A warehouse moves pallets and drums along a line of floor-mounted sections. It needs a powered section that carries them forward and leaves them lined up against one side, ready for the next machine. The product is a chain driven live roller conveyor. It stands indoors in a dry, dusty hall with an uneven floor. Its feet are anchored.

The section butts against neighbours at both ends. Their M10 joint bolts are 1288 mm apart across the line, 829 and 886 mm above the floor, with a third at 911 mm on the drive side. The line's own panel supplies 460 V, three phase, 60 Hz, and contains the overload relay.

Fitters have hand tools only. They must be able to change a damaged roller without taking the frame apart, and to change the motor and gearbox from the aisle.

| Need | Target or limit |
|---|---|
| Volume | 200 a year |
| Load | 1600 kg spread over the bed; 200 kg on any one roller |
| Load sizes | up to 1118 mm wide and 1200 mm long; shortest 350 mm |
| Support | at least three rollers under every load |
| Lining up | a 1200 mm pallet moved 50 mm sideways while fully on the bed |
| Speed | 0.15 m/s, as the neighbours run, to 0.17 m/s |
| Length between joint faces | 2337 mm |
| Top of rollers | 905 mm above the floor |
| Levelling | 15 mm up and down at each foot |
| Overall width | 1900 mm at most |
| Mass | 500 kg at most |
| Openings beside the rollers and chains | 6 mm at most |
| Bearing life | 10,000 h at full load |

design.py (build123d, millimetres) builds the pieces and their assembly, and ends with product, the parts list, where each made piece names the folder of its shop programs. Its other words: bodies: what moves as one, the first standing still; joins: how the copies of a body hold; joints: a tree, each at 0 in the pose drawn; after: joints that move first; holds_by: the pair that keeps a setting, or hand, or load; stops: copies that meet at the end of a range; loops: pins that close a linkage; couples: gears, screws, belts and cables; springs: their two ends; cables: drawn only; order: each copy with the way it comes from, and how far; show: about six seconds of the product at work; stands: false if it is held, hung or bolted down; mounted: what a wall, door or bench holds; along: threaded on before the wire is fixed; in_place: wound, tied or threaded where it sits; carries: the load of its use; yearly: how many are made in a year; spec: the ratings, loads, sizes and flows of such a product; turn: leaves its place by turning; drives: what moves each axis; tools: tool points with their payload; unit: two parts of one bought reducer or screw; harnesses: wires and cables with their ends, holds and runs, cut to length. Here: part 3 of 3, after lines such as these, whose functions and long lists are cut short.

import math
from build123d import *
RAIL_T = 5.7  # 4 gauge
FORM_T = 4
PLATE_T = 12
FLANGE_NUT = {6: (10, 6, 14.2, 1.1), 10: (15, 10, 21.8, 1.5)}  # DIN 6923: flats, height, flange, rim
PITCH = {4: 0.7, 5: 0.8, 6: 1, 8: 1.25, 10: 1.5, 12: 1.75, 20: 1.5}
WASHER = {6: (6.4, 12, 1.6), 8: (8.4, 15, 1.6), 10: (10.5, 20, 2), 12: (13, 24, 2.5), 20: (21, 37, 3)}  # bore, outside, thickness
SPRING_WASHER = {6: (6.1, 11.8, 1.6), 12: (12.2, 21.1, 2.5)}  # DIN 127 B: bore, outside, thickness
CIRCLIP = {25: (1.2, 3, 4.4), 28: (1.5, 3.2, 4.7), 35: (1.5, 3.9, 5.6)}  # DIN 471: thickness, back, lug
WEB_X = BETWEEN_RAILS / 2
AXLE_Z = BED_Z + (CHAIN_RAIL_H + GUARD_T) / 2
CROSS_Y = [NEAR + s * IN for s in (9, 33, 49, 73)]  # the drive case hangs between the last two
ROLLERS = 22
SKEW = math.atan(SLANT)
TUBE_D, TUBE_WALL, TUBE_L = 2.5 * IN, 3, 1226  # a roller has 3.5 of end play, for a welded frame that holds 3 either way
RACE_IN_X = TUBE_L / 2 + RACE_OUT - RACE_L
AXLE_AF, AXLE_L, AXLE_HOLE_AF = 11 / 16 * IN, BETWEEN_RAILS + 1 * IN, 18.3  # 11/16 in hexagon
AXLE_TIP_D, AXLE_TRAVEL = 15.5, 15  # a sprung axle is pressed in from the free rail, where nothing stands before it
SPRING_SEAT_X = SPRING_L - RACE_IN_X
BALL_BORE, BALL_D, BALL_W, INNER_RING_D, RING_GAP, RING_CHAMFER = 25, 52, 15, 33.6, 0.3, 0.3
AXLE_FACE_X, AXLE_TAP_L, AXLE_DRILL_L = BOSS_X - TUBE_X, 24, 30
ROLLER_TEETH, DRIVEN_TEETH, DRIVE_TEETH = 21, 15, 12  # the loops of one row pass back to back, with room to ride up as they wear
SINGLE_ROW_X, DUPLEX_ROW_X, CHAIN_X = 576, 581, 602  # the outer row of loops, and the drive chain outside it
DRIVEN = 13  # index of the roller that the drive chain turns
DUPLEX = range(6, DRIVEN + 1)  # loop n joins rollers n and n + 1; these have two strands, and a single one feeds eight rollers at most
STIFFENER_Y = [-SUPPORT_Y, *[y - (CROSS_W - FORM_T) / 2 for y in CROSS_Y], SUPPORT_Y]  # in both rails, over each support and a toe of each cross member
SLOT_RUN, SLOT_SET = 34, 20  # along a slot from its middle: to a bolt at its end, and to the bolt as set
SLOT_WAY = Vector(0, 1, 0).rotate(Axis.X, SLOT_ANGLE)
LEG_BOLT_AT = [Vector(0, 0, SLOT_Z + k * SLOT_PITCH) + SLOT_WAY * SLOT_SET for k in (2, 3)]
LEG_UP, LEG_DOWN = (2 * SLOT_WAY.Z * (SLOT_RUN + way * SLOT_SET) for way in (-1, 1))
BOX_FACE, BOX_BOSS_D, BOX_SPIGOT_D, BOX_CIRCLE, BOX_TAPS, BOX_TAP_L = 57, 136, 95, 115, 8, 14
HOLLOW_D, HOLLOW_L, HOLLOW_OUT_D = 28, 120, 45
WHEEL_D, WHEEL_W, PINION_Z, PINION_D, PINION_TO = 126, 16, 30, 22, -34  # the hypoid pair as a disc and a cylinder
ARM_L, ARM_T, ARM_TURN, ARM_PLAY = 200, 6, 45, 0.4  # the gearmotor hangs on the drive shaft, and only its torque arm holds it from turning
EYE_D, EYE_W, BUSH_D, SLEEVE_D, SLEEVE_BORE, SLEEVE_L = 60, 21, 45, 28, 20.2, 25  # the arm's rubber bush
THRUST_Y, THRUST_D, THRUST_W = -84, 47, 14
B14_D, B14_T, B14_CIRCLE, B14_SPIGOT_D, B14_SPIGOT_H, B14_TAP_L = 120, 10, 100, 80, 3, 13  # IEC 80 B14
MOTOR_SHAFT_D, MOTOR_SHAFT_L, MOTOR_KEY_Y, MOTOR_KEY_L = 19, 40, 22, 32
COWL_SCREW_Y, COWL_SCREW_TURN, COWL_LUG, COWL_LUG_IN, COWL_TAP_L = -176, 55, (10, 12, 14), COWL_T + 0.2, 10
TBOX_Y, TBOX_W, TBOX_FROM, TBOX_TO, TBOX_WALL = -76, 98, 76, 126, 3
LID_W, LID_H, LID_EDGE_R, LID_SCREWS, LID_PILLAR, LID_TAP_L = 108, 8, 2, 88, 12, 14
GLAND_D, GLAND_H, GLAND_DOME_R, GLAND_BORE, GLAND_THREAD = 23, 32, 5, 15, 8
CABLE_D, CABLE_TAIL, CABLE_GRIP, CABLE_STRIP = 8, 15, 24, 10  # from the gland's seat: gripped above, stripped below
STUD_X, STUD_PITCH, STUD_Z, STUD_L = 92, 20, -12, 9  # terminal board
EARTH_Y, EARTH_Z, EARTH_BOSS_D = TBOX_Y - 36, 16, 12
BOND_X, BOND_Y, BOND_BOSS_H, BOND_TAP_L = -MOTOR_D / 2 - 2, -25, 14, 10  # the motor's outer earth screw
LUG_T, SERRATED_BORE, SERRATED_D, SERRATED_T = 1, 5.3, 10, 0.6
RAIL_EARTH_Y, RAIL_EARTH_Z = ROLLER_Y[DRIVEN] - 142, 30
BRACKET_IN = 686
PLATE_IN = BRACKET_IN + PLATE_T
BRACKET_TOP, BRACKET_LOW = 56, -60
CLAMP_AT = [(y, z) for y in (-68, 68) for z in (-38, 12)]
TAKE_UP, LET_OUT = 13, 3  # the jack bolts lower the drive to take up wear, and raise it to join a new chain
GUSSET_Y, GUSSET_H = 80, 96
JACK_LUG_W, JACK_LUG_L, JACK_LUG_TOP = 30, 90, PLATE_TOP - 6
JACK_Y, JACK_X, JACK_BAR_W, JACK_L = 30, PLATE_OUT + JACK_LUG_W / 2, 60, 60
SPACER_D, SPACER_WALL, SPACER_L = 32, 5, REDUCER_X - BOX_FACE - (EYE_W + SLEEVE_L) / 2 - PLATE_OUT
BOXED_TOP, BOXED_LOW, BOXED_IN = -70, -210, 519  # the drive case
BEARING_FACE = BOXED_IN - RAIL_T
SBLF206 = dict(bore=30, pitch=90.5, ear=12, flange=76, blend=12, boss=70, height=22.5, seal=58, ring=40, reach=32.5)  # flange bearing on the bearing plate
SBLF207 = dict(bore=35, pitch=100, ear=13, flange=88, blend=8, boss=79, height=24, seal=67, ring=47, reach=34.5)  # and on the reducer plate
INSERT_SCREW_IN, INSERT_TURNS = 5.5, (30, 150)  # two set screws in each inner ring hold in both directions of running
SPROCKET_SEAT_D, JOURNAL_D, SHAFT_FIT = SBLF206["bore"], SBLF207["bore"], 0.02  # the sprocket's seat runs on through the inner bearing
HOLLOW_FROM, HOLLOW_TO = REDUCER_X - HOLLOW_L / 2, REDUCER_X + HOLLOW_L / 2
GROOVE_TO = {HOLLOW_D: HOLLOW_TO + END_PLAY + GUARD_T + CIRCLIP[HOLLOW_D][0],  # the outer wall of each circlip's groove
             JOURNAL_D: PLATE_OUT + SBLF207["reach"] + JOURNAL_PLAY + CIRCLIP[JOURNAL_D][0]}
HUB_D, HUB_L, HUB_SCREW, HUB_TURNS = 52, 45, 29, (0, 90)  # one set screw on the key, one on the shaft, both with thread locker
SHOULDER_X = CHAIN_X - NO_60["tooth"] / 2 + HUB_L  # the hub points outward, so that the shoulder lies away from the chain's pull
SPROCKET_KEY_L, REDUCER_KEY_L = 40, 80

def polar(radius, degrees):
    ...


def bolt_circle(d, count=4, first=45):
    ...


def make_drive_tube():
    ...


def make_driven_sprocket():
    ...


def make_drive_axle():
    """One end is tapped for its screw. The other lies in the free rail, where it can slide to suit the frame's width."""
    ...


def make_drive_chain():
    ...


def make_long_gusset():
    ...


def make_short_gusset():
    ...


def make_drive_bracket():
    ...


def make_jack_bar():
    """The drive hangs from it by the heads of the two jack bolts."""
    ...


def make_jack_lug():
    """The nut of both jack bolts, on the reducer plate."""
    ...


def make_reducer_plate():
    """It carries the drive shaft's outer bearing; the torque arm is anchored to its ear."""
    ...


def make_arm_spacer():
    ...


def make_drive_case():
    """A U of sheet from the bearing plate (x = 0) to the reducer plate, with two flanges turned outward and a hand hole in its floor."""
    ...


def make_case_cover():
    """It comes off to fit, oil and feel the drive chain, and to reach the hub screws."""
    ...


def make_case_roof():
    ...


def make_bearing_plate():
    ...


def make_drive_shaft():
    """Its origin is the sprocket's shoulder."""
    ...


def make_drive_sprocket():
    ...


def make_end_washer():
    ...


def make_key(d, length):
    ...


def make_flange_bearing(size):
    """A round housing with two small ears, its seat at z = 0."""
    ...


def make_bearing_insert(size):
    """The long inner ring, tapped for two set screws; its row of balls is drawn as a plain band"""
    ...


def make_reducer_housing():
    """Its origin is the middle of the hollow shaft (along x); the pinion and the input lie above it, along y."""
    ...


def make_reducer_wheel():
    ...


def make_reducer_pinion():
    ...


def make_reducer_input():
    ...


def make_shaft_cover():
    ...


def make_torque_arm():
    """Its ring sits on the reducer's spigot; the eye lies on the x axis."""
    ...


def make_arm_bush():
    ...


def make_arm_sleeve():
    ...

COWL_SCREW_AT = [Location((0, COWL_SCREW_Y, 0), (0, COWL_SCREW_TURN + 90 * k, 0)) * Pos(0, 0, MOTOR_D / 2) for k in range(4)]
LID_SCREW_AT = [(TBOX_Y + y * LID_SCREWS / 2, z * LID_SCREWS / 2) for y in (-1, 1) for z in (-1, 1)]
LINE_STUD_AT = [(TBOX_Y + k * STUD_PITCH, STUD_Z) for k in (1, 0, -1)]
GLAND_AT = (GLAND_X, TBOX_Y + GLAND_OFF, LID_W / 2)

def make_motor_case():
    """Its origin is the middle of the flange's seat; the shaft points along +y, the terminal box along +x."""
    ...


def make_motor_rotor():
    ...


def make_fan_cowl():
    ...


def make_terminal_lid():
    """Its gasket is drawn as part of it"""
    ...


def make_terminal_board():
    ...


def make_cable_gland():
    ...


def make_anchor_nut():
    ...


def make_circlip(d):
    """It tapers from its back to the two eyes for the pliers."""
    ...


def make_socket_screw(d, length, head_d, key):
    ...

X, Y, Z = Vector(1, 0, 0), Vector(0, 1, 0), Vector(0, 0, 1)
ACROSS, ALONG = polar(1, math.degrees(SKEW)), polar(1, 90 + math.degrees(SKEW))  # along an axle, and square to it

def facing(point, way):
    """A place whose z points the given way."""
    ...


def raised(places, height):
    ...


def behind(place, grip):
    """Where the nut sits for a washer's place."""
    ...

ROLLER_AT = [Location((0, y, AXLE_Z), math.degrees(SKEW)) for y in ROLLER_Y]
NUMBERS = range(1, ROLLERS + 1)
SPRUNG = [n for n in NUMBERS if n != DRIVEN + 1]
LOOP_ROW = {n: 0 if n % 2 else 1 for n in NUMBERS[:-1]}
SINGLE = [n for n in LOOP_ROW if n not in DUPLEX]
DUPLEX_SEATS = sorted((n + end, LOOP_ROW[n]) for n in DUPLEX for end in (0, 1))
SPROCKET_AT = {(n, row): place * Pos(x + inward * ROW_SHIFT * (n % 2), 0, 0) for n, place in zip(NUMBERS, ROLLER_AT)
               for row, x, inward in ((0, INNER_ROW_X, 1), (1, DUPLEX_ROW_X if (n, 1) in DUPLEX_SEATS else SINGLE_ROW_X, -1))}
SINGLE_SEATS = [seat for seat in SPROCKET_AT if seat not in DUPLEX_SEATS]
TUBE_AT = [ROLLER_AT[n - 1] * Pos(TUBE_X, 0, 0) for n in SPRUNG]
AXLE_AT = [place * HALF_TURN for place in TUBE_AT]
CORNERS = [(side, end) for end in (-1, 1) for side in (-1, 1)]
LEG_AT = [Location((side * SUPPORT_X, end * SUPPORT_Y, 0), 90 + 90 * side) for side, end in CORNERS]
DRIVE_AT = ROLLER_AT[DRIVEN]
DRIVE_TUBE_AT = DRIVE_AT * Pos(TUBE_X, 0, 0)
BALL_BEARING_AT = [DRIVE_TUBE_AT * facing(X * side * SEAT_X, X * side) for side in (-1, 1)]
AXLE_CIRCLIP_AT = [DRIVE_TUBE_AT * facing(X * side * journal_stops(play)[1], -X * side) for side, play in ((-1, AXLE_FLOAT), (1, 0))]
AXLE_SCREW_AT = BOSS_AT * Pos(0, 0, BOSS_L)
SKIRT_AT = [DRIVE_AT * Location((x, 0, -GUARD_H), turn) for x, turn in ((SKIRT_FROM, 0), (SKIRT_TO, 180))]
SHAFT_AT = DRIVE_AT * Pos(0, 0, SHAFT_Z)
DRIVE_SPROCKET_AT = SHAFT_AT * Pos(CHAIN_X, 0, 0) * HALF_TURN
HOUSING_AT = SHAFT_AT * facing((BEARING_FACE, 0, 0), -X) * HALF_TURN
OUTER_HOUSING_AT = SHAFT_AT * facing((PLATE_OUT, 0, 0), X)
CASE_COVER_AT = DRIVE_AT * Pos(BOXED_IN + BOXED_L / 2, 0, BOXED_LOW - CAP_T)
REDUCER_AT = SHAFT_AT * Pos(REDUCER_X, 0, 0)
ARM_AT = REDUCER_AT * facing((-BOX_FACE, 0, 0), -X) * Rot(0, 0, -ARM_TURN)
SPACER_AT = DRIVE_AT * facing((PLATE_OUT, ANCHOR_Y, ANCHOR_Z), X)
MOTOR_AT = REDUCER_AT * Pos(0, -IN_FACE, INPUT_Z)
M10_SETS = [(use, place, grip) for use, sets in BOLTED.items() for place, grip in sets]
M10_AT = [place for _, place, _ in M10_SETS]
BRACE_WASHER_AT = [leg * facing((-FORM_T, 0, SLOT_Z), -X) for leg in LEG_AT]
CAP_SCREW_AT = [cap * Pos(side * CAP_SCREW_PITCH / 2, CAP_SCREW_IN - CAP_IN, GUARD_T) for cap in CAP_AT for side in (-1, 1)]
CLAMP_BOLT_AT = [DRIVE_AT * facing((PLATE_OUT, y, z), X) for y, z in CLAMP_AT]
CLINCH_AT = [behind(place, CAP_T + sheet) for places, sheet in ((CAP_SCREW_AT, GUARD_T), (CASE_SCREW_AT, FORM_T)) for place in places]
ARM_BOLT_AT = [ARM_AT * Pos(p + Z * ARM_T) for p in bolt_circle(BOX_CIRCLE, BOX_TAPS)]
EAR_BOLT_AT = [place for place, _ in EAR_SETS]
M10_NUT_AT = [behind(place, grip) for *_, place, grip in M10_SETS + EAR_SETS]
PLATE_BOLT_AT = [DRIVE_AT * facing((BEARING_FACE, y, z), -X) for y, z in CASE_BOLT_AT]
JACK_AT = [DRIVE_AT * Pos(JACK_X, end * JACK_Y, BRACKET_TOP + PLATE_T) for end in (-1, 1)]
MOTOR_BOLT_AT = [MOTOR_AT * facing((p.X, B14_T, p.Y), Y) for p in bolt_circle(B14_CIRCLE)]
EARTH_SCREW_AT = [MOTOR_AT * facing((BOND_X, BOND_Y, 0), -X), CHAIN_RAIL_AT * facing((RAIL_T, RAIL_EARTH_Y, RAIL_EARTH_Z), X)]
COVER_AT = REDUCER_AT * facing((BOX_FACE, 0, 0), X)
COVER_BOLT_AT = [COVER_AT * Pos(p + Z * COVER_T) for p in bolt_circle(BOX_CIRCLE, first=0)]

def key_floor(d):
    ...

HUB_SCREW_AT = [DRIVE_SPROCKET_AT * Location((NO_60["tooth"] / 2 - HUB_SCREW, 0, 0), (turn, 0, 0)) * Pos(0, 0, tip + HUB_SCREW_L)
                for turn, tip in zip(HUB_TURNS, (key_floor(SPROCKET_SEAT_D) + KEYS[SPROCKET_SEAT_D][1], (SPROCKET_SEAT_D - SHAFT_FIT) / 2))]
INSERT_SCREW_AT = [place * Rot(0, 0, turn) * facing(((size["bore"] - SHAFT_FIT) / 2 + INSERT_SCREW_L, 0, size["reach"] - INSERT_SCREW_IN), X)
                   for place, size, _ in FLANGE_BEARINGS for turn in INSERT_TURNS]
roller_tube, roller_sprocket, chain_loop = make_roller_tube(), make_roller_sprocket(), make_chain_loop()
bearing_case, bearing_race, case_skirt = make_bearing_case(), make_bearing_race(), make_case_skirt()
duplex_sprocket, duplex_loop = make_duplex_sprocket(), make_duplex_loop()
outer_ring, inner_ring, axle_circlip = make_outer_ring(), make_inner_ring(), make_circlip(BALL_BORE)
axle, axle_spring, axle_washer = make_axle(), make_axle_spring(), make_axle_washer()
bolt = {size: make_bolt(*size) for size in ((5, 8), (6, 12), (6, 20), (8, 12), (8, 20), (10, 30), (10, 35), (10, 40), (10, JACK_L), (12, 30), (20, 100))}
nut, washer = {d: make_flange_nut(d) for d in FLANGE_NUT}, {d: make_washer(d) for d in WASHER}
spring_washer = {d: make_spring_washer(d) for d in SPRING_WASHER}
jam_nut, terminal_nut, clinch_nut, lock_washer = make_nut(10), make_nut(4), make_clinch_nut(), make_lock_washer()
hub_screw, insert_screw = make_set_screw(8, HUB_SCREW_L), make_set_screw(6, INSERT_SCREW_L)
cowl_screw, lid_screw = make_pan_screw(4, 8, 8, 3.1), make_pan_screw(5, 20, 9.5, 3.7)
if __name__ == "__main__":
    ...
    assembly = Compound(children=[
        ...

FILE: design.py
        *[place * facing((SPRING_SEAT_X, 0, 0), X) * axle_washer for place in AXLE_AT],  # Axle washer
        DRIVE_TUBE_AT * make_drive_tube(),  # Drive tube-1
        DRIVE_AT * Pos(CHAIN_X, 0, 0) * make_driven_sprocket(),  # Driven sprocket-1
        DRIVE_TUBE_AT * make_drive_axle(),  # Drive axle-1
        *[place * outer_ring for place in BALL_BEARING_AT],  # Bearing outer ring
        *[place * inner_ring for place in BALL_BEARING_AT],  # Bearing inner ring
        *[place * axle_circlip for place in AXLE_CIRCLIP_AT],  # Axle circlip
        AXLE_SCREW_AT * Pos(0, 0, WASHER[12][2]) * make_socket_screw(12, 40, 18, 10),  # Axle screw-1
        *[SPROCKET_AT[n, LOOP_ROW[n]] * chain_loop for n in SINGLE],  # Chain loop
        *[SPROCKET_AT[n, LOOP_ROW[n]] * duplex_loop for n in DUPLEX],  # Duplex loop
        DRIVE_AT * Pos(CHAIN_X, 0, 0) * make_drive_chain(),  # Drive chain-1

        DRIVE_AT * Pos(BRACKET_IN, -GUSSET_Y, 0) * make_long_gusset(),  # Long gusset-1
        DRIVE_AT * Pos(BRACKET_IN, GUSSET_Y, 0) * make_short_gusset(),  # Short gusset-1
        DRIVE_AT * Pos(BRACKET_IN, 0, 0) * make_drive_bracket(),  # Drive bracket-1
        DRIVE_AT * Pos(JACK_X, 0, BRACKET_TOP) * make_jack_bar(),  # Jack bar-1
        *[place * bolt[10, JACK_L] for place in raised(JACK_AT, WASHER[10][2])],  # Jack bolt
        *[behind(place, PLATE_T) * jam_nut for place in JACK_AT],  # Jam nut
        DRIVE_AT * Pos(PLATE_IN, 0, 0) * make_reducer_plate(),  # Reducer plate-1
        DRIVE_AT * Pos(JACK_X, 0, JACK_LUG_TOP - PLATE_T) * make_jack_lug(),  # Jack lug-1
        DRIVE_AT * Pos(BOXED_IN, 0, 0) * make_drive_case(),  # Drive case-1
        CASE_COVER_AT * make_case_cover(),  # Case cover-1
        DRIVE_AT * Pos(PLATE_IN, 0, BOXED_TOP) * make_case_roof(),  # Case roof-1
        *[place * case_skirt for place in SKIRT_AT],  # Case skirt
        DRIVE_AT * Pos(BEARING_FACE, 0, 0) * make_bearing_plate(),  # Bearing plate-1
        *[place * washer[12] for place in [*CLAMP_BOLT_AT, AXLE_SCREW_AT]],  # Washer M12
        *[place * spring_washer[12] for place in raised(CLAMP_BOLT_AT, WASHER[12][2])],  # Lock washer M12
        *[place * bolt[12, 30] for place in raised(CLAMP_BOLT_AT, WASHER[12][2] + SPRING_WASHER[12][2])],  # Clamp bolt
        *[place * bolt[10, 35] for place in raised(EAR_BOLT_AT[:2], WASHER[10][2])],  # Bearing bolt
        *[place * bolt[10, 40] for place in raised(EAR_BOLT_AT[2:], WASHER[10][2])],  # Outer bearing bolt
        *[place * bolt[6, 20] for place in raised(PLATE_BOLT_AT, WASHER[6][2])],  # Case bolt
        *[behind(place, RAIL_T + FORM_T) * nut[6] for place in PLATE_BOLT_AT],  # Nut M6
        HOUSING_AT * make_flange_bearing(SBLF206),  # Flange bearing-1
        HOUSING_AT * make_bearing_insert(SBLF206),  # Bearing insert-1
        OUTER_HOUSING_AT * make_flange_bearing(SBLF207),  # Outer flange bearing-1
        OUTER_HOUSING_AT * make_bearing_insert(SBLF207),  # Outer bearing insert-1
        *[place * insert_screw for place in INSERT_SCREW_AT],  # Insert screw
        SHAFT_AT * Pos(SHOULDER_X, 0, 0) * make_drive_shaft(),  # Drive shaft-1
        DRIVE_SPROCKET_AT * make_drive_sprocket(),  # Drive sprocket-1
        SHAFT_AT * Pos(SHOULDER_X - HUB_L / 2, 0, key_floor(SPROCKET_SEAT_D)) * make_key(SPROCKET_SEAT_D, SPROCKET_KEY_L),  # Sprocket key-1
        *[place * hub_screw for place in HUB_SCREW_AT],  # Hub screw
        REDUCER_AT * Pos(0, 0, key_floor(HOLLOW_D)) * make_key(HOLLOW_D, REDUCER_KEY_L),  # Reducer key-1
        SHAFT_AT * facing((HOLLOW_TO, 0, 0), X) * make_end_washer(),  # End washer-1
        SHAFT_AT * facing((GROOVE_TO[HOLLOW_D], 0, 0), -X) * make_circlip(HOLLOW_D),  # Circlip-1
        SHAFT_AT * facing((GROOVE_TO[JOURNAL_D], 0, 0), -X) * make_circlip(JOURNAL_D),  # Journal circlip-1

        REDUCER_AT * make_reducer_housing(),  # Reducer housing-1
        REDUCER_AT * make_reducer_wheel(),  # Reducer wheel-1
        REDUCER_AT * make_reducer_pinion(),  # Reducer pinion-1
        REDUCER_AT * make_reducer_input(),  # Reducer input-1
        COVER_AT * make_shaft_cover(),  # Shaft cover-1
        ARM_AT * make_torque_arm(),  # Torque arm-1
        ARM_AT * Pos(ARM_L, 0, 0) * make_arm_bush(),  # Arm bush-1
        SPACER_AT * Pos(0, 0, SPACER_L) * make_arm_sleeve(),  # Arm sleeve-1
        SPACER_AT * make_arm_spacer(),  # Arm spacer-1
        behind(SPACER_AT, PLATE_T) * bolt[20, 100],  # Anchor bolt-1
        SPACER_AT * Pos(0, 0, SPACER_L + SLEEVE_L) * washer[20],  # Washer M20-1
        SPACER_AT * Pos(0, 0, SPACER_L + SLEEVE_L + WASHER[20][2]) * make_anchor_nut(),  # Anchor nut-1
        *[place * washer[8] for place in COVER_BOLT_AT + ARM_BOLT_AT],  # Washer M8
        *[place * bolt[8, 20] for place in raised(ARM_BOLT_AT, WASHER[8][2])],  # Arm bolt
        *[place * bolt[8, 12] for place in raised(COVER_BOLT_AT, WASHER[8][2])],  # Cover bolt
        MOTOR_AT * make_motor_case(),  # Motor case-1
        MOTOR_AT * make_motor_rotor(),  # Motor rotor-1
        MOTOR_AT * Location((0, MOTOR_KEY_Y, key_floor(MOTOR_SHAFT_D)), 90) * make_key(MOTOR_SHAFT_D, MOTOR_KEY_L),  # Motor key-1
        *[place * spring_washer[6] for place in MOTOR_BOLT_AT],  # Lock washer M6
        *[place * bolt[6, 20] for place in raised(MOTOR_BOLT_AT, SPRING_WASHER[6][2])],  # Motor bolt
        MOTOR_AT * make_fan_cowl(),  # Fan cowl-1
        *[MOTOR_AT * place * cowl_screw for place in COWL_SCREW_AT],  # Cowl screw
        MOTOR_AT * make_terminal_board(),  # Terminal board-1
        *[MOTOR_AT * facing((STUD_X + LUG_T, y, z), X) * terminal_nut for y, z in [*LINE_STUD_AT, (EARTH_Y, EARTH_Z)]],  # Terminal nut
        MOTOR_AT * facing((TBOX_TO, TBOX_Y, 0), X) * make_terminal_lid(),  # Terminal lid-1
        *[MOTOR_AT * facing((TBOX_TO + LID_H, y, z), X) * lid_screw for y, z in LID_SCREW_AT],  # Lid screw
        MOTOR_AT * Pos(GLAND_AT) * make_cable_gland(),  # Cable gland-1
        *[place * lock_washer for place in raised(EARTH_SCREW_AT, LUG_T)],  # Serrated lock washer
        *[place * bolt[5, 8] for place in raised(EARTH_SCREW_AT, LUG_T + SERRATED_T)],  # Earth screw
    ])


# ---------------------------------------------------------------- product

STEEL, RAIL_STEEL, SHAFT_STEEL = "mild steel S235", "steel S355MC", "steel C45"
GREEN, ZINC = "#6f8f90 paint", "zinc steel"
MOTOR = "three-phase motor 0.75 kW 230/460 V 60 Hz 1750 rpm IP55, IEC 80 B14"
REDUCER = "two-stage helical-hypoid reducer KM 075, 30.24:1, 350 N m, hollow shaft 28, IEC 80 B14 input"
TORQUE_ARM = "torque arm for box 075, 200 long, with bonded rubber bush"
ROLLER_BEARING = "sealed conveyor ball bearing rated 2 kN, flanged pressed steel case, for 2.5 in x 11 gauge tube, 11/16 in hexagon bore"
FLANGE_BEARING = "two-bolt flange bearing SBLF206, bore 30, set-screw insert"
OUTER_BEARING = "two-bolt flange bearing SBLF207, bore 35, set-screw insert"
GREY, BLUE = "#b9bcc2 paint", "#5566b0 paint"


def made(name, material=STEEL, finish=GREEN, **more):
    return {name: {"folder": name.lower().replace(" ", "_"), "material": material, "finish": finish, **more}}


def unit(name, material, finish, grams, **more):
    return {"bought": name, "material": material, "finish": finish, "grams": grams, **more}

def thread(d, start, way, length, male=False):
    return {"male": male, "d": d, "pitch": PITCH[d], "from": Vector(start), "to": Vector(start) + way * length}


def copies(name, first, last=None):
    """Copies first to last, or the first so many."""
    return [f"{name}-{n}" for n in (range(first, last + 1) if last else range(1, first + 1))]


def put(names, way=None, travel=60):
    step = {"put": [names] if isinstance(names, str) else names}
    return step if way is None else {**step, "from": way, "travel": travel}


def lead(names, *moves):
    return {"put": names, "path": list(moves)}


def out_of(place):
    return place.z_axis.direction


def point(place, x=0, y=0, z=0):
    return (place * Pos(x, y, z)).position


def along_slot(leg, way):
    """The way of the upright's slots (1) or the leg's (-1)."""
    return leg.y_axis.direction * SLOT_WAY.Y + Z * way * SLOT_WAY.Z


def leg_bolts(n):
    """The two bolts of leg n, with their washers and nuts."""
    return [name for piece in ("Bolt", "Washer", "Nut") for name in copies(f"{piece} M10", 2 * n - 1, 2 * n)]


def bolt_up(use):
    """Washers, bolts and nuts of one use, a corner at a time; nuts come in by the open side of their channel."""
    steps = []
    for side, end in CORNERS:
        numbers = [n for n, (its, place, _) in enumerate(M10_SETS, 1) if its == use and place.position.X * side > 0 and place.position.Y * end > 0]
        if not numbers:
            continue
        washers, bolts, nuts = ([f"{name} M10-{n}" for n in numbers] for name in ("Washer", "Bolt", "Nut"))
        way = out_of(M10_AT[numbers[0] - 1])
        moves = (-way * 21, X * side * 60) if abs(way.Z) > 0.9 else (-way * 60, -Z * 40, Y * end * 200) if use == "pivots" else (-way * 120,)
        steps += [put(washers, way), put(bolts, way), lead(nuts, *moves)]
    return steps


def tube_of(n):
    return f"Roller tube-{SPRUNG.index(n) + 1}" if n in SPRUNG else "Drive tube-1"


def axle_of(n):
    """A sprung axle, its washer and its spring."""
    return [f"{name}-{SPRUNG.index(n) + 1}" for name in ("Axle", "Axle washer", "Axle spring")]


def roller_sprockets(n):
    """From the middle of the bed outward."""
    names = [f"{kind} sprocket-{seats.index((n, row)) + 1}" for row in (0, 1) for kind, seats in (("Roller", SINGLE_SEATS), ("Duplex", DUPLEX_SEATS)) if (n, row) in seats]
    return names if n in SPRUNG else [*names, "Driven sprocket-1"]


def roller_bearings(n):
    """The turning and the fixed part at the free end, and at the chain end."""
    parts, before = (("case", "race"), SPRUNG.index(n)) if n in SPRUNG else (("outer ring", "inner ring"), 0)
    return [[f"Bearing {part}-{2 * before + end}" for part in parts] for end in (1, 2)]


def roller_group(n):
    free_end, chain_end = roller_bearings(n)
    axle, *on_axle = axle_of(n) if n in SPRUNG else ["Drive axle-1"]
    circlips = [] if n in SPRUNG else [put("Axle circlip-1", -ACROSS), put("Axle circlip-2", ACROSS)]
    return {"group": f"roller {n}", "steps": [
        put(tube_of(n)),
        *[put(name, ACROSS, 100) for name in roller_sprockets(n)],  # each is welded before the next goes on
        put(free_end, -ACROSS, 30),
        put(axle, ACROSS, AXLE_L),
        *[put(name, ACROSS, 120) for name in on_axle],
        put(chain_end, ACROSS, 60),
        *circlips]}


def loop_couple(n):
    """Loop n joins rollers n and n + 1; the one nearer the drive turns the other."""
    follower, driver = (n, n + 1) if n <= DRIVEN else (n + 1, n)
    return {"follows": f"roller {follower}", "drive": f"roller {driver}", "between": [roller_sprockets(k)[LOOP_ROW[n]] for k in (follower, driver)],
            "belt": f"Duplex loop-{DUPLEX.index(n) + 1}" if n in DUPLEX else f"Chain loop-{SINGLE.index(n) + 1}"}


LEGS = range(1, len(LEG_AT) + 1)
ROLLER_TILT, DRIVEN_TILT, ROLLER_DRAW = 3.3, 5, 14
JACK_TURN = 360 / PITCH[10]  # degrees for a millimetre
BEARING_WASHERS, BEARING_NUTS = (copies(name, len(M10_SETS) + 1, len(M10_NUT_AT)) for name in ("Washer M10", "Nut M10"))
SINGLE_WASHERS = copies("Washer M10", len(M10_NUT_AT) + 1, len(M10_NUT_AT + BRACE_WASHER_AT + JACK_AT))
BRACE_WASHERS, JACK_WASHERS = SINGLE_WASHERS[:4], SINGLE_WASHERS[4:]
CASE_WASHERS = copies("Washer M6", len(CLINCH_AT) + 1, len(CLINCH_AT + PLATE_BOLT_AT))
COVER_WASHERS, COVER_SCREWS, COVER_NUTS = (copies(name, len(CAP_SCREW_AT) + 1, len(CLINCH_AT)) for name in ("Washer M6", "Cap screw", "Clinch nut"))
CROSS_TIES = [*copies("Cross member", len(CROSS_Y)), "End member-1"]
RAIL_PLATES = {side: copies(f"{side} coupling", 2) + copies(f"{side} stiffener", len(STIFFENER_Y)) for side in ("Free", "Chain")}
ARM_PARTS = ["Torque arm-1", "Arm bush-1", "Arm sleeve-1"]
MOTOR_FIXED = ["Motor case-1", "Fan cowl-1", "Terminal board-1"]
MOTOR_RPM, MOTOR_NM, MOTOR_START = 1750, 4.1, 2.15
HELICAL_RATIO, HYPOID_RATIO, REDUCER_EFFICIENCY = 59 / 20, 41 / 4, 0.92
REDUCER_RATIO = HELICAL_RATIO * HYPOID_RATIO
PHASES, MOTOR_AMPS = ("U1", "V1", "W1"), 1.6
CORES = [*zip(("L1", "L2", "L3"), PHASES, ("brown", "black", "grey"), [MOTOR_AMPS] * 3), ("PE", "earth", "green-yellow", 0)]
RATED_NM = round(MOTOR_NM * REDUCER_RATIO * REDUCER_EFFICIENCY)

product = {
    "name": "Chain driven live roller conveyor, 44 x 90 in, skewed rollers",
    "yearly": 200,
    "pieces": {
        **made("Free rail", RAIL_STEEL), **made("Chain rail", RAIL_STEEL, threads=[thread(5, (RAIL_T, RAIL_EARTH_Y, RAIL_EARTH_Z), -X, RAIL_T)]),
        **made("Free coupling"), **made("Chain coupling"), **made("Free stiffener"), **made("Chain stiffener"), **made("Cross member"), **made("End member"),
        **made("Guide angle"), **made("Lower guard"), **made("Upper guard"), **made("End cap"),
        **made("Upright"), **made("Support tie"), **made("Leg"), **made("Foot plate"), **made("Pivot plate"), **made("Knee brace"), **made("Brace bracket"),
        **made("Roller tube", finish="steel"), **made("Axle", finish="steel"), **made("Axle spring", "spring steel", "steel"), **made("Axle washer", finish=ZINC),
        **made("Drive tube", finish="steel"), **made("Axle boss"),
        **made("Drive axle", SHAFT_STEEL, "steel", threads=[thread(12, (AXLE_FACE_X, 0, 0), -X, AXLE_TAP_L)]),
        **made("Long gusset"), **made("Short gusset"),
        **made("Drive bracket", threads=[thread(12, (PLATE_T, y, z), -X, PLATE_T) for y, z in CLAMP_AT]),
        **made("Jack bar"), **made("Jack lug", threads=[thread(10, (0, end * JACK_Y, PLATE_T), -Z, PLATE_T) for end in (-1, 1)]),
        **made("Reducer plate"), **made("Drive case"), **made("Case cover"), **made("Case roof"), **made("Case skirt"), **made("Bearing plate"), **made("Arm spacer", finish=ZINC),
        **made("Drive shaft", SHAFT_STEEL, "blackened steel"), **made("Drive sprocket", SHAFT_STEEL, "blackened steel"), **made("End washer", finish=ZINC),
        # each piece of a bought unit is given its main material only
        "Bearing case": unit(ROLLER_BEARING, "steel", ZINC, 200),
        "Bearing race": unit(ROLLER_BEARING, "steel", "steel", 80),
        **{f"Bearing {name} ring": {"bought": "BEARING 6205", "finish": "steel"} for name in ("outer", "inner")},  # 2RS, C3
        "Roller sprocket": unit("weld-on plate sprocket ANSI 40A21, bored for 2.5 in tube, hardened teeth", "steel", "steel", 125),
        "Duplex sprocket": unit("weld-on duplex plate sprocket ANSI 40-2A21, bored for 2.5 in tube, hardened teeth", "steel", "steel", 280),
        "Driven sprocket": unit("weld-on plate sprocket ANSI 60A15, bored for 2.5 in tube, hardened teeth", "steel", "steel", 260),
        "Chain loop": unit("roller chain ANSI 40, 37 pitches with riveted two-pitch offset link and connecting link", "steel", "blackened steel", 290),
        "Duplex loop": unit("duplex roller chain ANSI 40-2, 37 pitches with riveted two-pitch offset link and connecting link", "steel", "blackened steel", 580),
        "Drive chain": unit("roller chain ANSI 60, 26 pitches with connecting link", "steel", "blackened steel", 750),
        "Flange bearing": unit(FLANGE_BEARING, "cast iron", "dark grey paint", 420),
        "Outer flange bearing": unit(OUTER_BEARING, "cast iron", "dark grey paint", 560),
        **{name: unit(sold_as, "steel", "blackened steel", grams, threads=[
            thread(6, polar(size["ring"] / 2, turn) + Z * (size["reach"] - INSERT_SCREW_IN), polar(-1, turn), (size["ring"] - size["bore"]) / 2) for turn in INSERT_TURNS])
           for name, sold_as, size, grams in (("Bearing insert", FLANGE_BEARING, SBLF206, 180), ("Outer bearing insert", OUTER_BEARING, SBLF207, 260))},
        "Torque arm": unit(TORQUE_ARM, "steel", ZINC, 950),
        "Arm bush": unit(TORQUE_ARM, "rubber NBR", "black rubber", 25),
        "Arm sleeve": unit(TORQUE_ARM, "steel", ZINC, 58),
        "Reducer housing": unit(REDUCER, "aluminium", BLUE, 5750,
                                threads=[thread(8, (side * BOX_FACE, p.X, p.Y), -X * side, BOX_TAP_L) for side in (-1, 1) for p in bolt_circle(BOX_CIRCLE, BOX_TAPS)]),
        "Reducer wheel": unit(REDUCER, "steel", "steel", 2300),
        "Reducer pinion": unit(REDUCER, "steel", "steel", 800),
        "Reducer input": unit(REDUCER, "steel", "steel", 350),
        "Shaft cover": unit("shaft cover for box 075", "PP", "black plastic", 45),
        "Motor case": unit(MOTOR, "aluminium", GREY, 8200, threads=[
            *[thread(6, (p.X, 0, p.Y), -Y, B14_TAP_L) for p in bolt_circle(B14_CIRCLE)],
            *[thread(5, (TBOX_TO, y, z), -X, LID_TAP_L) for y, z in LID_SCREW_AT],
            *[thread(4, point(place, z=-COWL_LUG_IN), -out_of(place), COWL_TAP_L) for place in COWL_SCREW_AT],
            thread(5, (BOND_X, BOND_Y, 0), X, BOND_TAP_L),
            thread(20, GLAND_AT, -Z, GLAND_THREAD),
            thread(4, (STUD_X, EARTH_Y, EARTH_Z), X, STUD_L, male=True)]),
        "Motor rotor": unit(MOTOR, "steel", "blackened steel", 3400),
        "Fan cowl": unit(MOTOR, "steel", GREY, 380),
        "Terminal board": unit(MOTOR, "bakelite", "black plastic", 60, threads=[thread(4, (STUD_X, y, z), X, STUD_L, male=True) for y, z in LINE_STUD_AT]),
        "Terminal lid": unit("terminal box lid with gasket, supplied with the motor", "aluminium", GREY, 180),
        "Cable gland": unit("cable gland M20 x 1.5", "PA6", "black plastic", 12, threads=[thread(20, (0, 0, 0), -Z, GLAND_THREAD, male=True)]),
        "Washer M8": unit("small plain washer ISO 7092 8", "steel", ZINC, 1.5),
        "Serrated lock washer": unit("serrated lock washer DIN 6798 A 5.3", "spring steel", ZINC, 0.3),
        **{f"Lock washer M{d}": unit(f"spring lock washer DIN 127 B {d}", "spring steel", ZINC, grams) for d, grams in ((6, 0.8), (12, 3.8))},
        **{name: unit(f"circlip DIN 471 {d} x {CIRCLIP[d][0]}", "spring steel", "blackened steel", grams, flexible=True)
           for name, d, grams in (("Axle circlip", BALL_BORE, 2), ("Circlip", HOLLOW_D, 3), ("Journal circlip", JOURNAL_D, 4))},
        "Axle screw": {"bought": "ISO4762 M12x40", "finish": "blackened steel"},  # class 10.9, 110 N m, with thread locker
        "Sprocket key": unit("parallel key DIN 6885 A 8 x 7 x 40", "steel C45", "steel", 17),
        "Reducer key": unit("parallel key DIN 6885 A 8 x 7 x 80", "steel C45", "steel", 34),
        "Motor key": unit("parallel key DIN 6885 A 6 x 6 x 32", "steel C45", "steel", 9),
        **{f"Nut M{d}": unit(f"serrated flange nut DIN 6923 M{d}, class 8", "steel", ZINC, grams, threads=[thread(d, (0, 0, 0), Z, FLANGE_NUT[d][1])])
           for d, grams in ((6, 3), (10, 11))},
        **{name: {"bought": standard, "finish": ZINC} for name, standard in {
            "Bolt M10": "ISO4017 M10x30", "Washer M10": "ISO7089 M10",
            "Cap screw": "ISO4017 M6x12", "Washer M6": "ISO7089 M6", "Clinch nut": "CLINCH M6",
            "Jack bolt": "ISO4017 M10x60", "Jam nut": "ISO4035 M10",
            "Arm bolt": "ISO4017 M8x20", "Anchor bolt": "ISO4017 M20x100", "Washer M20": "ISO7089 M20", "Anchor nut": "ISO7040 M20",
            "Clamp bolt": "ISO4017 M12x30", "Bearing bolt": "ISO4017 M10x35", "Outer bearing bolt": "ISO4017 M10x40", "Washer M12": "ISO7089 M12",
            "Case bolt": "ISO4017 M6x20", "Cover bolt": "ISO4017 M8x12",
            "Hub screw": "ISO4026 M8x10", "Insert screw": "ISO4026 M6x6", "Motor bolt": "ISO4017 M6x20",
            "Cowl screw": "ISO7045 M4x8", "Lid screw": "ISO7045 M5x20", "Terminal nut": "ISO4032 M4", "Earth screw": "ISO4017 M5x8"}.items()},
    },
    "bodies": {
        "frame": ["Chain rail-1"],
        "drive base": ["Reducer plate-1", "Jack lug-1", "Drive case-1", "Case roof-1", "Bearing plate-1", "Flange bearing-1", "Outer flange bearing-1",
                       "Reducer housing-1", "Shaft cover-1", *MOTOR_FIXED, "Terminal lid-1", "Cable gland-1", "Earth screw-1", "Serrated lock washer-1",
                       *ARM_PARTS, "Arm spacer-1", "Anchor bolt-1", "Washer M20-1", "Anchor nut-1", *copies("Arm bolt", BOX_TAPS), *copies("Washer M8", 4 + BOX_TAPS),
                       "Case cover-1", *COVER_WASHERS, *COVER_SCREWS, *COVER_NUTS, *CASE_WASHERS, *copies("Case bolt", 6), *copies("Nut M6", 6),
                       *BEARING_WASHERS, *copies("Bearing bolt", 2), *copies("Outer bearing bolt", 2), *BEARING_NUTS,
                       *[name for piece in ("Cover bolt", "Motor bolt", "Lock washer M6", "Cowl screw", "Lid screw", "Terminal nut") for name in copies(piece, 4)]],
        "shaft": ["Drive shaft-1", "Drive sprocket-1", "Sprocket key-1", "Reducer key-1", "Reducer wheel-1", "Bearing insert-1", "Outer bearing insert-1",
                  "End washer-1", "Circlip-1", "Journal circlip-1", *copies("Hub screw", 2), *copies("Insert screw", 4)],
        "pinion": ["Reducer pinion-1"],
        "rotor": ["Motor rotor-1", "Motor key-1", "Reducer input-1"],
        **{f"jack {n}": [f"Jack bolt-{n}", f"Jam nut-{n}"] for n in (1, 2)},
        **{f"roller {n}": [tube_of(n), *roller_sprockets(n), *[case for case, _ in roller_bearings(n)]] for n in NUMBERS},
        **{f"axle {n}": axle_of(n)[:2] for n in SPRUNG},
        **{f"leg {n}": [f"Leg-{n}", f"Foot plate-{n}"] for n in LEGS},
        **{f"leg bolts {n}": leg_bolts(n) for n in LEGS},
    },
    "springs": [{"copy": axle_of(n)[2], "from": ["frame", point(place, -RACE_IN_X)], "to": [f"axle {n}", point(place, SPRING_SEAT_X)]} for n, place in zip(SPRUNG, AXLE_AT)],
    "joins": [  # the welds are MIG fillets of 4, and of 3 on the rollers, stitched along the lower guard
        ["Lower guard-1", "Chain rail-1", "weld"], *[[name, "Lower guard-1", "weld"] for name in copies("Case skirt", 2)],
        *[[name, other, "weld"] for name in CROSS_TIES for other in ("Free rail-1", "Chain rail-1", "Lower guard-1")],
        *[[name, f"{side} rail-1", "weld"] for side, names in RAIL_PLATES.items() for name in names],
        *[[name, other, "weld"] for name in ("Long gusset-1", "Short gusset-1") for other in ("Chain rail-1", "Drive bracket-1")],
        ["Axle boss-1", "Chain rail-1", "weld"], ["Jack bar-1", "Drive bracket-1", "weld"], ["Jack lug-1", "Reducer plate-1", "weld"],
        ["Drive case-1", "Reducer plate-1", "weld"], ["Case roof-1", "Reducer plate-1", "weld"], ["Case roof-1", "Drive case-1", "weld"],
        *[[tie, post, "weld"] for n in (1, 3) for tie in copies("Support tie", n, n + 1) for post in copies("Upright", n, n + 1)],
        *[[f"Foot plate-{n}", f"Leg-{n}", "weld"] for n in LEGS],
        *[[name, tube_of(n), "weld"] for n in NUMBERS for name in roller_sprockets(n)],
        *[[name, tube_of(n), "press"] for n in NUMBERS for name, _ in roller_bearings(n)],
        *[[name, "Drive case-1", "press"] for name in COVER_NUTS],
        *[[name, f"End cap-{n}", "press"] for n in (1, 2) for name in copies("Clinch nut", 2 * n - 1, 2 * n)],
        *[[name, "Drive shaft-1", "snap"] for name in ("Circlip-1", "Journal circlip-1")],
        *[[name, "Drive axle-1", "snap"] for name in copies("Axle circlip", 2)],
    ],
    "joints": [
        # Each support tilts on its pivot plates to stand plumb, until its knee braces go on; here it belongs to the frame
        # With the clamp bolts and jam nuts slackened the drive hangs on the jack bolts, which are turned alike; the drive chain keeps its shape
        {"name": "take-up", "type": "slide", "on": "frame", "moves": "drive base", "at": point(DRIVE_AT, PLATE_IN), "axis": -Z, "range": [-LET_OUT, TAKE_UP],
         "holds_by": ["Drive bracket-1", "Reducer plate-1"]},
        *[{"name": f"jack {n}", "type": "hinge", "on": "frame", "moves": f"jack {n}", "at": point(place), "axis": Z, "range": [-LET_OUT * JACK_TURN, TAKE_UP * JACK_TURN],
           "holds_by": ["Jack bar-1", f"Jam nut-{n}"]} for n, place in enumerate(JACK_AT, 1)],
        {"name": "drive shaft", "type": "hinge", "on": "drive base", "moves": "shaft", "at": point(SHAFT_AT, CHAIN_X), "axis": -ACROSS},
        {"name": "pinion", "type": "hinge", "on": "drive base", "moves": "pinion", "at": point(REDUCER_AT, 0, THRUST_Y, PINION_Z), "axis": -ALONG},
        {"name": "motor", "type": "hinge", "on": "drive base", "moves": "rotor", "at": point(MOTOR_AT), "axis": ALONG},
        *[{"name": f"roller {n}", "type": "hinge", "on": "frame", "moves": f"roller {n}", "at": point(place), "axis": -ACROSS} for n, place in zip(NUMBERS, ROLLER_AT)],
        *[{"name": f"axle {n}", "type": "slide", "on": "frame", "moves": f"axle {n}", "at": point(place), "axis": ACROSS, "range": [0, AXLE_TRAVEL]}
          for n, place in zip(SPRUNG, TUBE_AT)],
        # A leg is set with its two bolts and the knee brace's lower one slack, and the bed propped
        *[{"name": f"leg {n}", "type": "slide", "on": "frame", "moves": f"leg {n}", "at": point(place, z=LEG_BOLT_AT[0].Z), "axis": -Z, "range": [-LEG_UP, LEG_DOWN],
           "holds_by": [f"Upright-{n}", f"Leg-{n}"]} for n, place in zip(LEGS, LEG_AT)],
        *[{"name": f"leg bolts {n}", "type": "slide", "on": "frame", "moves": f"leg bolts {n}", "at": point(place, *LEG_BOLT_AT[0]), "axis": along_slot(place, 1),
           "range": [-SLOT_RUN - SLOT_SET, SLOT_RUN - SLOT_SET]} for n, place in zip(LEGS, LEG_AT)],
    ],
    "loops": [{"type": "slot", "between": [f"leg {n}", f"leg bolts {n}"], "at": point(place, *(LEG_BOLT_AT[0] - X * FORM_T / 2)), "axis": X,
               "along": along_slot(place, -1)} for n, place in zip(LEGS, LEG_AT)],
    "stops": [*[{"joint": f"leg {n}", "at": at, "between": [f"Leg-{n}", leg_bolts(n)[0]]} for n in LEGS for at in (-LEG_UP, LEG_DOWN)],
              *[{"joint": "take-up", "at": at, "between": ["Reducer plate-1", "Clamp bolt-1"]} for at in (-LET_OUT, TAKE_UP)],
              *[{"joint": f"axle {n}", "at": at, "between": [axle_of(n)[0], race]} for n in SPRUNG for at, (_, race) in zip((0, AXLE_TRAVEL), roller_bearings(n))]],
    "couples": [
        {"follows": "take-up", "drive": "jack 1", "ratio": 1 / JACK_TURN, "between": ["Jack lug-1", "Jack bolt-1"]},
        {"follows": "jack 2", "drive": "take-up", "ratio": JACK_TURN, "between": ["Jack bolt-2", "Jack lug-1"]},
        {"follows": "pinion", "drive": "drive shaft", "ratio": HYPOID_RATIO, "between": ["Reducer pinion-1", "Reducer wheel-1"], "unit": True},
        {"follows": "motor", "drive": "pinion", "ratio": HELICAL_RATIO, "between": ["Reducer input-1", "Reducer pinion-1"], "unit": True},
        {"follows": f"roller {DRIVEN + 1}", "drive": "drive shaft", "between": ["Driven sprocket-1", "Drive sprocket-1"], "belt": "Drive chain-1"},
        *[loop_couple(n) for n in [*range(DRIVEN, 0, -1), *range(DRIVEN + 1, ROLLERS)]],
    ],
    "drives": [{"joint": "drive shaft", "by": ["Motor case-1", "Motor rotor-1"], "rated": RATED_NM, "peak": round(MOTOR_START * RATED_NM),
                "speed": round(MOTOR_RPM * 6 / REDUCER_RATIO), "brake": False}],
    "tools": [{"on": "Roller tube-11", "at": point(ROLLER_AT[10], z=TUBE_D / 2), "payload_kg": 240}],  # a fifth over the 200 kg that one roller must carry
    "carries": [{"on": [tube_of(n) for n in NUMBERS], "newtons": 17800}],  # 4,000 lb spread over the bed, with the knee braces tight and the feet anchored
    "stands": False, "mounted": copies("Foot plate", 4),  # anchored to the floor on site, through the two slots of each
    # Supply: 460 V, three phase, 60 Hz, 1.6 A, from the line's panel, which stands apart and must have an isolator, 4 A time-delay fuses, reversing
    # contactors, an overload relay set to 1.6 A and an emergency stop. Its one load is the motor, in star, by one four-core cable through the gland.
    # A bonding lead earths the frame from the motor's case. There are no sensors.
    "harnesses": [{
        "name": "Motor supply", "after": "Knee brace-4",
        "ends": {
            "line": {"by": "open", "body": "drive base", "at": point(MOTOR_AT * Pos(GLAND_AT), z=GLAND_H + CABLE_TAIL), "out": -Z},
            "cores": {"by": "strip", "body": "drive base", "at": point(MOTOR_AT * Pos(GLAND_AT), z=-CABLE_STRIP), "along": -Z},
            **{name: {"on": "Terminal board-1", "by": "ring M4", "at": point(MOTOR_AT, STUD_X, *at), "out": Z, "row": ACROSS} for name, at in zip(PHASES, LINE_STUD_AT)},
            "earth": {"on": "Motor case-1", "by": "ring M4", "at": point(MOTOR_AT, STUD_X, EARTH_Y, EARTH_Z), "out": ALONG, "row": ACROSS}},
        "holds": {"gland": {"by": "Cable gland-1", "at": point(MOTOR_AT * Pos(GLAND_AT), z=CABLE_GRIP), "along": -Z}},
        "runs": [["line", GLAND_H + CABLE_TAIL - CABLE_GRIP, "gland", CABLE_GRIP + CABLE_STRIP, "cores"],
                 ["cores", 51, "U1"], ["cores", 58, "V1"], ["cores", 76, "W1"], ["cores", 95, "earth"]],
        "cables": [{"kind": "4x1.5 cable 600 V", "d": CABLE_D, "from": "line", "to": "cores",
                    "cores": [[net, str(k), str(k), colour, amps] for k, (net, _, colour, amps) in enumerate(CORES, 1)]}],
        "wires": [[net, f"cores.{k}", f"{end}.1", f"1.5 mm2 {colour} 600 V", amps] for k, (net, end, colour, amps) in enumerate(CORES, 1)],
    }, {
        "name": "Frame bond", "after": "Knee brace-4",
        "ends": {name: {"on": on, "by": "ring M5", "at": place.position, "out": out, "row": out_of(place)}
                 for name, on, place, out in zip(("motor", "rail"), ("Motor case-1", "Chain rail-1"), EARTH_SCREW_AT, (-Z, -Y))},
        "runs": [["motor", 170, "rail"]],
        "wires": [["PE", "motor.1", "rail.1", "4 mm2 green-yellow flex"]]}],
    "order": [
        {"group": "frame", "steps": [
            put("Chain rail-1"),
            put(RAIL_PLATES["Chain"], X),
            put("Axle boss-1", ACROSS),
            put(["Long gusset-1", "Short gusset-1"], ACROSS),
            {"group": "bracket", "steps": [put("Drive bracket-1"), put("Jack bar-1", Z)]},
            put("@bracket", ACROSS),
            put("Lower guard-1", -Z),
            put([*CROSS_TIES, "Case skirt-1"], -Z),
            put("Case skirt-2", -Z),
            put("Free rail-1", Z),
            put(RAIL_PLATES["Free"], -X)]},
        put("@frame"),
        *[roller_group(n) for n in NUMBERS],
        # the drive axle enters the free rail at a slant; its other end is lowered in front of the boss and screwed to it
        {**lead([f"@roller {DRIVEN + 1}"], (ACROSS + Z * math.tan(math.radians(DRIVEN_TILT))) * ROLLER_DRAW, Z * 150),
         "turn": {"at": point(DRIVE_AT, -(WEB_X + RAIL_T) / math.cos(SKEW), 0, -BALL_BORE / 2), "axis": -ALONG, "angle": DRIVEN_TILT}},
        put("Washer M12-5", ACROSS, 80),
        put("Axle screw-1", ACROSS, 120),
        # each sprung axle enters the chain rail at a slant; its other end is pressed in against the spring, lowered, and snaps into the free rail
        {**lead([f"@roller {n}" for n in SPRUNG], -ACROSS.rotate(Axis.Y, ROLLER_TILT) * ROLLER_DRAW, Z * 150),
         "turn": {"at": [WEB_X + RAIL_T / 2, 0, AXLE_Z], "axis": Y, "angle": ROLLER_TILT}},
        {"group": "drive", "steps": [
            put("Reducer plate-1"),
            put("Jack lug-1", ACROSS),
            put("Drive case-1", -ACROSS),
            put("Case roof-1", -ACROSS, 200),
            put(COVER_NUTS, Z, 10),
            put(["Outer flange bearing-1", "Outer bearing insert-1"], ACROSS),
            put(BEARING_WASHERS[2:], ACROSS),
            put(copies("Outer bearing bolt", 2), ACROSS),
            put(BEARING_NUTS[2:], -ACROSS, 200),
            {"group": "shaft", "steps": [
                put("Drive shaft-1"),
                put("Sprocket key-1", Z, 20),
                put("Drive sprocket-1", -ACROSS, 170),
                *[put(name, out_of(place), 20) for name, place in zip(copies("Hub screw", 2), HUB_SCREW_AT)]]},
            put("@shaft", -ACROSS, 390),
            put("Journal circlip-1", ACROSS, 160),
            {"group": "bearing plate", "steps": [
                put("Bearing plate-1"),
                put(["Flange bearing-1", "Bearing insert-1"], -ACROSS),
                put(BEARING_WASHERS[:2], -ACROSS),
                put(copies("Bearing bolt", 2), -ACROSS),
                put(BEARING_NUTS[:2], ACROSS)]},
            put("@bearing plate", -ACROSS, 80),
            put(CASE_WASHERS, -ACROSS),
            put(copies("Case bolt", 6), -ACROSS),
            put(copies("Nut M6", 6), ACROSS, 20),
            *[put(name, out_of(place), 15) for name, place in zip(copies("Insert screw", 4), INSERT_SCREW_AT)],
            put("Anchor bolt-1", -ACROSS, 110)]},
        lead(["@drive"], ACROSS, -Z * 300),
        put(copies("Washer M12", 4), ACROSS),
        put(copies("Lock washer M12", 4), ACROSS),
        put(copies("Clamp bolt", 4), ACROSS),
        put(JACK_WASHERS, Z),
        put(copies("Jam nut", 2), ACROSS),
        put(copies("Jack bolt", 2), Z, 80),
        {"put": ["Drive chain-1"], "in_place": "opened"},  # hung over the driven sprocket, and joined on the drive sprocket through the hand hole
        put("Case cover-1", -Z),
        put(COVER_WASHERS, -Z),
        put(COVER_SCREWS, -Z),
        *[{"put": [loop_couple(n)["belt"] for n in LOOP_ROW if LOOP_ROW[n] == row], "in_place": "opened"} for row in (0, 1)],
        {"group": "gearmotor", "steps": [
            put(["Reducer housing-1", "Reducer wheel-1", "Reducer pinion-1", "Reducer input-1"]),
            {"group": "motor", "steps": [  # it is bought with its cowl screwed on and its key in
                put([*MOTOR_FIXED, "Motor rotor-1"]),
                *[put(name, out_of(MOTOR_AT * place), 20) for name, place in zip(copies("Cowl screw", 4), COWL_SCREW_AT)],
                put("Motor key-1", Z, 20),
                put("Cable gland-1", Z, 20)]},
            put("@motor", -ALONG),
            *[lead([f"{name}-{n}" for n in pair], ALONG * out, way * 150) for pair, way in (((1, 2), Z), ((4,), ACROSS), ((3,), -ACROSS))
              for name, out in (("Lock washer M6", 5), ("Motor bolt", 21))],
            put(ARM_PARTS, -ACROSS),
            put(copies("Washer M8", 5, 4 + BOX_TAPS), -ACROSS),
            put(copies("Arm bolt", BOX_TAPS), -ACROSS)]},
        put("Reducer key-1", Z, 20),
        put("Arm spacer-1", ACROSS, 100),
        put("@gearmotor", ACROSS, 160),
        put(["End washer-1", "Washer M20-1"], ACROSS),
        put(["Circlip-1", "Anchor nut-1"], ACROSS),
        put("Shaft cover-1", ACROSS),
        put(copies("Washer M8", 4), ACROSS),
        put(copies("Cover bolt", 4), ACROSS),
        {"group": "guard", "steps": [
            put("Upper guard-1"),
            *[step for n in (1, 2) for step in ({"group": f"cap {n}", "steps": [put(f"End cap-{n}"), put(copies("Clinch nut", 2 * n - 1, 2 * n), -Z, 10)]}, put(f"@cap {n}", -Z))],
            put(copies("Washer M6", 4), Z),
            put(copies("Cap screw", 4), Z)]},
        put("@guard", Z, 150),
        *bolt_up("guard"),
        put("Guide angle-1", Z),
        *bolt_up("guide"),
        put(copies("Pivot plate", 4) + copies("Brace bracket", 4), -Z),
        *bolt_up("rails"),
        *[{"group": f"support {k}", "steps": [put(f"Upright-{n}"), put(copies("Support tie", n, n + 1), X), put(f"Upright-{n + 1}", X)]} for k, n in ((1, 1), (2, 3))],
        put(["@support 1", "@support 2"], -Z, 150),
        *bolt_up("pivots"),
        *[{"group": f"leg {n}", "steps": [put(f"Foot plate-{n}"), put(f"Leg-{n}", Z)]} for n in LEGS],
        put(["@leg 1", "@leg 3"], -X),
        put(["@leg 2", "@leg 4"], X),
        *bolt_up("legs"),
        put(BRACE_WASHERS[0::2], -X),
        put(BRACE_WASHERS[1::2], X),
        put(["Knee brace-1", "Knee brace-3"], -X),
        put(["Knee brace-2", "Knee brace-4"], X),
        *bolt_up("braces"),
        *[lead([f"{name}-{n}"], out_of(place) * 50, Z * 150) for n, place in enumerate(EARTH_SCREW_AT, 1) for name in ("Serrated lock washer", "Earth screw")],
        put(copies("Terminal nut", 4), ACROSS, 40),
        put("Terminal lid-1", ACROSS),
        put(copies("Lid screw", 4), ACROSS),
    ],
    "show": [{"move": {"drive shaft": 1400}, "seconds": 4, "steady": True}, {"move": {"drive shaft": 700}, "seconds": 2, "steady": True}],
    "spec": {
        "grams": 398000,
        "size": [2337, 1685, 953],  # as drawn, over the joint faces, the terminal box and the guide
        "work": [{"drive": "drive shaft", "by": "motor", "out": f"roller {n}", "travel": round(360 * DRIVE_TEETH / DRIVEN_TEETH), "newtons": torque, "rated": 1000 * RATED_NM}
                 for n, torque in ((1, 34000), (DRIVEN + 1, 133000))],
        "volts": 460,
        "watts": 750,
        "mates": [["Motor case-1", "IEC 80 B14 motor"], ["Reducer housing-1", "IEC 80 B14 input"], ["Drive sprocket-1", "keyed hub 30"]],
    },
}
